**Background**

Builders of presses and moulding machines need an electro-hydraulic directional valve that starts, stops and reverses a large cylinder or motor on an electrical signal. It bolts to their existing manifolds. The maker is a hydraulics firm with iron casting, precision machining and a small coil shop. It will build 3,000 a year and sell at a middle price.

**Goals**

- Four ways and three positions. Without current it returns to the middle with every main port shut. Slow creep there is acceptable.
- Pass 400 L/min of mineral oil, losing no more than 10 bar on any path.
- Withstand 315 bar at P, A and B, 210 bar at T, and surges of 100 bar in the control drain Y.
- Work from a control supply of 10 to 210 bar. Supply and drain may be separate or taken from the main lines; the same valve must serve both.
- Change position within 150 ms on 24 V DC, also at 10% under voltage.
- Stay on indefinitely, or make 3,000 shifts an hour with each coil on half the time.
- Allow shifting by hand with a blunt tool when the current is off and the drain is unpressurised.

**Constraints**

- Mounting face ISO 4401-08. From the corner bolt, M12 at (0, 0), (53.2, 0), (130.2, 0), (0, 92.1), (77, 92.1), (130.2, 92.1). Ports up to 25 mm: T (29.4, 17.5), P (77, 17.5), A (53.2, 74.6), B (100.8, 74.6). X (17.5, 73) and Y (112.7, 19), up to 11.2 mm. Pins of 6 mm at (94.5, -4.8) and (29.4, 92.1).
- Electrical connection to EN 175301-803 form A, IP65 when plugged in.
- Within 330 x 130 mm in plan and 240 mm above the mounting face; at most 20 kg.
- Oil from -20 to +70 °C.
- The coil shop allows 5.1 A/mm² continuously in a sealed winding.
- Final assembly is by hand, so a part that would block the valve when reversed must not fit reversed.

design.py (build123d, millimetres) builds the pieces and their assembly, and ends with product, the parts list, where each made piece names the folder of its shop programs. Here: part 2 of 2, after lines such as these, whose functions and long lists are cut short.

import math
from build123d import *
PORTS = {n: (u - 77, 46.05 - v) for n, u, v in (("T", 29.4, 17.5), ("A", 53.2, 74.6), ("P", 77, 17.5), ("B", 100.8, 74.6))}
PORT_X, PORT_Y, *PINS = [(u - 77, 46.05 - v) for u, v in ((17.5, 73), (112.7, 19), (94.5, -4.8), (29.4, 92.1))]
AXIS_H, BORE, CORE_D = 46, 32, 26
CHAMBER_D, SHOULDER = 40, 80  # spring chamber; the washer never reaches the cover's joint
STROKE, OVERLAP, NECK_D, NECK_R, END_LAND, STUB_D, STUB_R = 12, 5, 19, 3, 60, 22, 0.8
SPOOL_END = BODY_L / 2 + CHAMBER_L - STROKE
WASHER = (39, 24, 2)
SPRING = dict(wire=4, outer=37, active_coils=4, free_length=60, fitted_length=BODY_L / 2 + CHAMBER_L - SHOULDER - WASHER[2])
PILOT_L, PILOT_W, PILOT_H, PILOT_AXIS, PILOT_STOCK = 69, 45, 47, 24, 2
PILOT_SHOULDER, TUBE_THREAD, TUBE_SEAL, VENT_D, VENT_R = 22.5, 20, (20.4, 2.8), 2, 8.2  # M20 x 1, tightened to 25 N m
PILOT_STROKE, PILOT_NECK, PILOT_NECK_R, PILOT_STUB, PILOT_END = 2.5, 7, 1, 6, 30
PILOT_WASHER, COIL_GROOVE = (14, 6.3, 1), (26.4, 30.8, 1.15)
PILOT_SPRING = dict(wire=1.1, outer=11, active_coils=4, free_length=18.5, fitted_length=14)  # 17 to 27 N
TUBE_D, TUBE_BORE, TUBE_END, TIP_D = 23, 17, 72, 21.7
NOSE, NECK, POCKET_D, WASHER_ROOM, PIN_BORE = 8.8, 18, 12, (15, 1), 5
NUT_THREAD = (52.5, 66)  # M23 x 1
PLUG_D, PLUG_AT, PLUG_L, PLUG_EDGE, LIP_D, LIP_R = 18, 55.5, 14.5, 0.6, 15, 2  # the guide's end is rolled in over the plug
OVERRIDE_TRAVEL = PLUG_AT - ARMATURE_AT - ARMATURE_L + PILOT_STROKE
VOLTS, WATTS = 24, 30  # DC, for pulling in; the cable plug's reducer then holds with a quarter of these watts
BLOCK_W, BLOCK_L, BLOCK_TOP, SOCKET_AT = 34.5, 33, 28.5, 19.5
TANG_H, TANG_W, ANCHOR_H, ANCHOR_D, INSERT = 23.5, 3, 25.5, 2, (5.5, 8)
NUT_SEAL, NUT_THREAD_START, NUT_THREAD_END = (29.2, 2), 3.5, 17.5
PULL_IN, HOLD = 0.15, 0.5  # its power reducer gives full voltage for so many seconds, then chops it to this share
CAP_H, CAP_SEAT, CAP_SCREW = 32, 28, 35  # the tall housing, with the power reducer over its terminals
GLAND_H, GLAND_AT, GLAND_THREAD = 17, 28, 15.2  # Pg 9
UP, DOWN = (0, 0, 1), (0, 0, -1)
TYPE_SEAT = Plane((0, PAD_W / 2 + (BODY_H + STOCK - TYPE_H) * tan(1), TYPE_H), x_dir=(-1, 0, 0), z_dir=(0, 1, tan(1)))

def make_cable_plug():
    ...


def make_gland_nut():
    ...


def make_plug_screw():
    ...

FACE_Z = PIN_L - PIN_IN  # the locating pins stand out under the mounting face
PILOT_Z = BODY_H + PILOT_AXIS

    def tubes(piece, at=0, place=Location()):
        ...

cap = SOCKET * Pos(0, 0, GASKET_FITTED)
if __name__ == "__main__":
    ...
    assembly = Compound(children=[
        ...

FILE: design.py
        *tubes(make_cable_plug(), 0, cap),  # Cable plug
        *tubes(make_gland_nut(), 0, cap * Pos(GLAND_AT, 0, GLAND_H) * Plane.YZ.location),  # Gland nut
        *tubes(make_plug_screw(), 0, cap * Pos(0, 0, CAP_SEAT)),  # Plug screw
    ])
    assembly.locate(Pos(0, 0, FACE_Z))

    def both(*names):
        return [f"{name}-{k}" for name in names for k in (1, 2)]

    def many(name, count):
        return [f"{name}-{k + 1}" for k in range(count)]

    def made(folder, material, finish, **more):
        return {"folder": folder, "material": material, "finish": finish, **more}

    def bought(name, material, finish, grams, **more):
        return {"bought": name, "material": material, "finish": finish, "grams": grams, **more}

    def thread(male, d, pitch, start, end):
        return {"threads": [{"male": male, "d": d, "pitch": pitch, "from": start, "to": end}]}

    def put(copies, way, travel, **more):
        return {"put": [copies] if isinstance(copies, str) else copies, "from": list(way), "travel": travel, **more}

    def solenoid_steps(k, s):
        out, back = (s, 0, 0), (-s, 0, 0)
        return [put(f"Pilot washer-{k}", out, 20), put(f"Pilot spring-{k}", out, 20),
                {"group": f"tube {k}", "steps": [
                    {"put": [f"Pole-{k}"]}, put(f"Sleeve-{k}", out, 10), put(f"Guide-{k}", out, 10),
                    {"group": f"armature {k}", "steps": [{"put": [f"Armature-{k}"]}, put(f"Push pin-{k}", back, 15), put(f"Shim-{k}", back, 35)]},
                    put(f"@armature {k}", out, 85),
                    {"group": f"end plug {k}", "steps": [
                        {"put": [f"Override pin-{k}"]}, put(f"Override O-ring-{k}", out, 10), put(f"End plug-{k}", out, 20), put(f"End plug O-ring-{k}", back, 15)]},
                    put(f"@end plug {k}", out, 25), put(f"Tube O-ring-{k}", back, 15)]},
                put(f"@tube {k}", out, 20), put(f"Coil O-ring-{k}", out, 80),
                {"group": f"coil {k}", "steps": [
                    {"put": [f"Bobbin-{k}"]}, {"put": [f"Winding-{k}"], "in_place": "wound"},
                    put([f"Blade-{k}", f"Blade-{k + 2}"], out, 35),
                    {"group": f"can {k}", "steps": [{"put": [f"Coil can-{k}"]}, put(f"Earth blade-{k}", UP, 15)]},
                    put(f"@can {k}", out, 55), put(f"Yoke washer-{k}", back, 10),
                    put(f"Threaded insert-{k}", UP, 15), put(f"Coil jacket-{k}", UP, 60)]},  # the jacket is moulded in place
                put(f"@coil {k}", out, 80), put(f"Nut O-ring-{k}", out, 30), put(f"Coil nut-{k}", out, 30),
                put(f"Plug gasket-{k}", UP, 20),
                {"group": f"cable plug {k}", "steps": [{"put": [f"Cable plug-{k}"]}, put(f"Gland nut-{k}", out, 15)]},
                put(f"@cable plug {k}", UP, 20), put(f"Plug screw-{k}", UP, 40)]

    def cover_steps(k, s):
        out = (s, 0, 0)
        return [put(f"Cover pin-{k}", out, 15), put(f"Main washer-{k}", out, 40), put(f"Main spring-{k}", out, 40),
                {"group": f"cover {k}", "steps": [{"put": [f"Cover-{k}"]}, put([f"Cover O-ring-{k}", f"Feed O-ring-{k}"], (-s, 0, 0), 10)]},
                put(f"@cover {k}", out, 50), put(many("Cover screw", 8)[k - 1::2], out, 70),
                put([f"Screw plug-{k}", f"Screw plug seal-{k}"], out, 20)]

    def slide(name, z, x, span, **more):
        return {"name": name, "type": "slide", "on": "frame", "moves": name, "at": [x, 0, FACE_Z + z], "axis": [math.copysign(1, x), 0, 0], "range": span, **more}

    def spring(copy, body, z, x, length):
        return {"copy": copy, "from": [body, [x, 0, FACE_Z + z]], "to": ["frame", [x + math.copysign(length, x), 0, FACE_Z + z]]}

    def mouth(place):
        return [*place, FACE_Z + 4]

    def chamber(s):
        return [s * (SPOOL_END + STROKE / 2), 0, FACE_Z + AXIS_H]

    def flow(bar, inlet, outlet, joint, open_at, shut_at, bore):
        return {"of": "mineral oil", "bar": bar, "in": inlet, "out": outlet, "open": {joint: open_at}, "shut": {joint: shut_at}, "bore": bore}

    HANDS = ((1, 1, "right"), (2, -1, "left"))
    BLUE, IRON, HARD = "#1268c0 paint", "cast iron GJL-300", "case-hardening steel 16MnCr5"
    FORM_A = f"power-reducing valve plug EN 175301-803 form A, 2 poles and earth, {VOLTS} V DC 2 A, {HOLD:.0%} PWM after {PULL_IN} s, with suppressor, Pg 9, IP65"
    SCREW_PLUG = "screw plug M8 x 1 with captive profile seal, ISO 9974-4, steel, hexagon socket 4, 400 bar"
    product = {
        "name": "Electro-hydraulic directional valve, size 25",
        "yearly": 3000,
        "pieces": {
            "Main body": made("main_body", "ductile iron GJS-600", BLUE),  # its galleries go from 0 to 350 bar at every shift
            "Main spool": made("main_spool", HARD, "ground steel"),
            "Main washer": made("main_washer", "steel C45", "blackened steel"),
            "Main spring": made("main_spring", "spring steel", "spring steel"),
            "Cover": made("cover", IRON, BLUE),
            "Pilot body": made("pilot_body", IRON, BLUE, threads=[thread(False, TUBE_THREAD, 1, [s * (PILOT_L / 2 - TUBE_SEAL[1]), 0, PILOT_AXIS], [s * (PILOT_SHOULDER + 1.5), 0, PILOT_AXIS])["threads"][0] for s in (1, -1)]),
            "Pilot spool": made("pilot_spool", HARD, "ground steel"),
            "Pilot washer": made("pilot_washer", "spring steel", "spring steel"),
            "Pilot spring": made("pilot_spring", "spring steel", "spring steel"),
            "Pole": made("pole", "cold-heading steel C10C", "zinc steel", **thread(True, TUBE_THREAD, 1, [0, 0, -NOSE], [0, 0, -TUBE_SEAL[1]])),
            "Sleeve": made("sleeve", "stainless steel 304", "stainless steel"),
            "Guide": made("guide", "structural steel S355", "zinc steel", set=True, **thread(True, TUBE_D, 1, [0, 0, NUT_THREAD[0]], [0, 0, NUT_THREAD[1]])),
            "Armature": made("armature", "free-cutting steel 11SMnPb30", "nickel"),
            "Shim": made("shim", "brass C260", "brass"),
            "End plug": made("end_plug", "free-cutting steel 11SMnPb30", "zinc steel"),
            "Override pin": made("override_pin", "brass C360", "brass"),
            "Coil can": made("coil_can", "steel DC01", "nickel"),
            "Yoke washer": made("yoke_washer", "steel DC01", "zinc steel"),
            "Bobbin": made("bobbin", "PPS-GF40", "black plastic"),
            "Winding": made("winding", "copper winding", "copper"),
            "Blade": made("blade", "brass C260", "tin"),
            "Earth blade": made("earth_blade", "steel DC01", "nickel"),
            "Coil jacket": made("coil_jacket", "epoxy moulding compound", "black plastic"),
            "Coil nut": made("coil_nut", "PA6-GF30", "black plastic", **thread(False, TUBE_D, 1, [0, 0, NUT_THREAD_START], [0, 0, NUT_THREAD_END])),
            "Nameplate": made("nameplate", "aluminium 5052-H32", "black paint"),
            "Type plate": made("type_plate", "aluminium 5052-H32", "aluminium"),
            "Label": made("label", "PET", "light grey plastic"),
            "Cover screw": {"bought": "ISO4762 M10x60", "finish": "blackened steel"},
            "Pilot screw": {"bought": "ISO4762 M5x50", "finish": "blackened steel"},
            "Plug screw": {"bought": f"ISO7045 M3x{CAP_SCREW}", "finish": "brass"},
            **{name: bought("slotted spring pin ISO 8752 6 x 16", "spring steel", "blackened spring steel", 2.2) for name in ("Locating pin", "Cover pin")},
            "Push pin": {"bought": "ISO2338 4x40", "material": "stainless steel 304", "finish": "stainless steel"},
            **{f"{name} O-ring": {"bought": f"ORING {size}", "material": "rubber NBR"} for name, size in (
                ("Port", "28x3"), ("XY", "14.5x2.5"), ("Cover", "42x3"), ("Feed", "6x2"), ("Pilot", "8x2"),
                ("Tube", "17.5x1.5"), ("End plug", "15x1.5"), ("Override", "3.5x1.5"))},
            **{f"{name} O-ring": {"bought": f"ORING {size}", "material": "rubber FKM"} for name, size in (("Coil", "27x1.5"), ("Nut", "22x2.5"))},
            "Expander plug": bought("ball expander sealing plug 6 x 6, steel, 450 bar", "mild steel S235", "zinc steel", 1.2),
            "Selector plug": bought("screw plug DIN 906 M6, taper thread, hexagon socket 3", "mild steel S235", "blackened steel", 1.1, **thread(True, 6, 1, [0, 0, 0], [0, 0, -6])),
            "Screw plug": bought(SCREW_PLUG, "mild steel S235", "zinc steel", 5.6, **thread(True, 8, 1, [0, 0, -1.5], [0, 0, -8])),
            "Screw plug seal": bought(SCREW_PLUG, "rubber NBR", "black rubber", 0.05),
            "Nameplate pin": bought("grooved pin 2 x 5, round head, steel, ISO 8746", "mild steel", "zinc steel", 0.18),
            "Type plate pin": bought("grooved pin 1.6 x 3, round head, steel, ISO 8746", "mild steel", "zinc steel", 0.08),
            "Threaded insert": bought("blind moulded-in insert M3 x 8, knurled brass", "brass C360", "brass", 1.1, **thread(False, 3, 0.5, [0, 0, 0], [0, 0, 1.5 - INSERT[1]])),
            "Cable plug": bought(FORM_A, "PA6-GF30", "#707070 plastic", 28, **thread(False, GLAND_THREAD, 1.41, [GLAND_AT, 0, GLAND_H], [GLAND_AT - 8, 0, GLAND_H])),
            "Gland nut": bought(FORM_A, "PA6-GF30", "black plastic", 3, **thread(True, GLAND_THREAD, 1.41, [0, 0, 0], [0, 0, -6])),
            "Plug gasket": bought("flat gasket for a form A cable plug, 1.5 thick", "rubber NBR", "black rubber", 1.3),
        },
        "bodies": {"frame": ["Main body-1"], "main spool": ["Main spool-1"], "pilot spool": ["Pilot spool-1", *both("Push pin", "Armature", "Shim")],
                   **{f"{hand} {body}": [f"{name}-{k}" for name in names] for k, s, hand in HANDS for body, names in (
                       ("main washer", ["Main washer", "Main spring"]), ("pilot washer", ["Pilot washer", "Pilot spring"]),
                       ("override", ["Override pin", "Override O-ring"]))}},
        # The port O-rings only sit tight in their seats until the valve is bolted down on them
        "joins": [*[[copy, "Main body-1", "press"] for copy in both("Locating pin", "Cover pin", "Type plate pin", "XY O-ring") + many("Port O-ring", 4)],
                  *[[copy, "Main body-1", "crimp"] for copy in both("Expander plug")],  # the ball swages its sleeve into the hole
                  *[[copy, "Pilot body-1", "press"] for copy in both("Nameplate pin")],
                  ["Label-1", "Main body-1", "glue"],
                  *[[f"{a}-{k}", f"{b}-{k}", how] for k in (1, 2) for a, b, how in (
                      ("Sleeve", "Pole", "braze"), ("Guide", "Sleeve", "braze"), ("Push pin", "Armature", "press"), ("Guide", "End plug", "stake"),
                      ("Winding", "Bobbin", "linked"), ("Earth blade", "Coil can", "weld"), ("Yoke washer", "Coil can", "press"),
                      *[("Coil jacket", inside, "overmould") for inside in ("Coil can", "Yoke washer", "Bobbin", "Winding", "Earth blade", "Threaded insert")])],
                  *[[f"Blade-{k + more}", f"{other}-{k}", how] for k in (1, 2) for more in (0, 2) for other, how in (("Bobbin", "press"), ("Winding", "solder"), ("Coil jacket", "overmould"))]],
        # An override pin crosses 3 of free travel and then pushes the pilot spool itself; drain pressure returns it
        "joints": [slide("main spool", AXIS_H, 0, [-STROKE, STROKE]), slide("pilot spool", PILOT_Z, 0, [-PILOT_STROKE, PILOT_STROKE]),
                   *[joint for k, s, hand in HANDS for joint in (
                       slide(f"{hand} main washer", AXIS_H, s * SHOULDER, [0, STROKE]),
                       slide(f"{hand} pilot washer", PILOT_Z, s * PILOT_SHOULDER, [0, PILOT_STROKE]),
                       slide(f"{hand} override", PILOT_Z, s * (PILOT_L / 2 + PLUG_AT), [-OVERRIDE_TRAVEL, 0], after={"pilot spool": -s * PILOT_STROKE}, holds_by="load"))]],
        "stops": [{"joint": joint, "at": at, "between": between} for k, s, hand in HANDS for joint, at, between in (
            ("main spool", s * STROKE, ["Main spool-1", f"Cover-{k}"]),
            ("pilot spool", -s * PILOT_STROKE, [f"Shim-{k}", f"Pole-{k}"]),
            (f"{hand} main washer", 0, [f"Main washer-{k}", "Main body-1"]),
            (f"{hand} pilot washer", 0, [f"Pilot washer-{k}", "Pilot body-1"]),
            (f"{hand} override", 0, [f"Override pin-{k}", f"End plug-{k}"]),
            (f"{hand} override", -OVERRIDE_TRAVEL, [f"Override pin-{k}", f"Armature-{k}"]))],
        "followers": [{"joint": f"{hand} {body}", "between": [f"{copy}-{k}", on], "toward": -1} for k, s, hand in HANDS for body, copy, on in (
            ("main washer", "Main washer", "Main spool-1"), ("pilot washer", "Pilot washer", "Pilot spool-1"))],
        "springs": [each for k, s, hand in HANDS for each in (
            spring(f"Main spring-{k}", f"{hand} main washer", AXIS_H, s * (SHOULDER + WASHER[2]), SPRING["fitted_length"]),
            spring(f"Pilot spring-{k}", f"{hand} pilot washer", PILOT_Z, s * (PILOT_SHOULDER + PILOT_WASHER[2]), PILOT_SPRING["fitted_length"]))],
        "order": [{"put": ["Main body-1"]}, put(both("Selector plug"), UP, 45), put(both("Expander plug"), (0, 1, 0), 15), put(both("Locating pin"), DOWN, 15),
                  put("Type plate-1", TYPE_SEAT.z_dir, 10), put(both("Type plate pin"), TYPE_SEAT.z_dir, 10), put("Label-1", (0, -1, 0), 10),
                  put("Main spool-1", (1, 0, 0), 220), *cover_steps(1, 1), *cover_steps(2, -1),
                  {"group": "pilot", "steps": [
                      {"put": ["Pilot body-1"]}, put("Nameplate-1", UP, 10), put(both("Nameplate pin"), UP, 10), put("Pilot spool-1", (1, 0, 0), 70),
                      *solenoid_steps(1, 1), *solenoid_steps(2, -1), put(many("Pilot O-ring", 4), DOWN, 10)]},
                  put("@pilot", UP, 30), put(many("Pilot screw", 4), UP, 60), put(many("Port O-ring", 4) + both("XY O-ring"), DOWN, 15)],
        # A coil moves the pilot spool, and pilot oil then drives the main spool the other way.
        "show": [{"move": {"pilot spool": PILOT_STROKE}, "seconds": 0.4}, {"move": {"main spool": -STROKE}, "seconds": 1.1},
                 {"move": {"pilot spool": 0}, "seconds": 0.4}, {"move": {"main spool": 0}, "seconds": 1.1},
                 {"move": {"pilot spool": -PILOT_STROKE}, "seconds": 0.4}, {"move": {"main spool": STROKE}, "seconds": 1.1},
                 {"move": {"pilot spool": 0}, "seconds": 0.4}, {"move": {"main spool": 0}, "seconds": 1.1}],
        "stands": False, "mounted": ["Main body-1"], "part_of": "hydraulic manifold",
        "spec": {"size": [296, 117, 218], "grams": 17500, "volts": VOLTS, "watts": WATTS, "ip": 65,
                 "mates": [["Main body-1", "NG25 valve"], ["Main body-1", "NG6 subplate"], ["Pilot body-1", "NG6 valve"],
                           *[[f"Coil jacket-{k}", "coil A", [s * (PILOT_L / 2 + SOCKET_AT), 0, FACE_Z + PILOT_Z + BLOCK_TOP], list(UP)] for k, s, hand in HANDS]],
                 "loads": [{"in": "Main body-1", "bar": 350}, {"in": "Pilot body-1", "bar": 250}, *[{"in": copy, "bar": 250} for copy in both("Cover")],
                           *[{"in": copy, "bar": 160} for copy in both("Guide", "Sleeve")]],
                 "flows": [  # with the left coil on; the right one gives P to B and A to T
                     flow(350, mouth(PORTS["P"]), mouth(PORTS["A"]), "main spool", -STROKE, 0, 20),
                     flow(250, mouth(PORTS["B"]), mouth(PORTS["T"]), "main spool", -STROKE, 0, 20),
                     flow(250, mouth(PORT_X), chamber(1), "pilot spool", PILOT_STROKE, 0, 4),
                     flow(160, chamber(-1), mouth(PORT_Y), "pilot spool", PILOT_STROKE, -PILOT_STROKE, 4)]},
    }
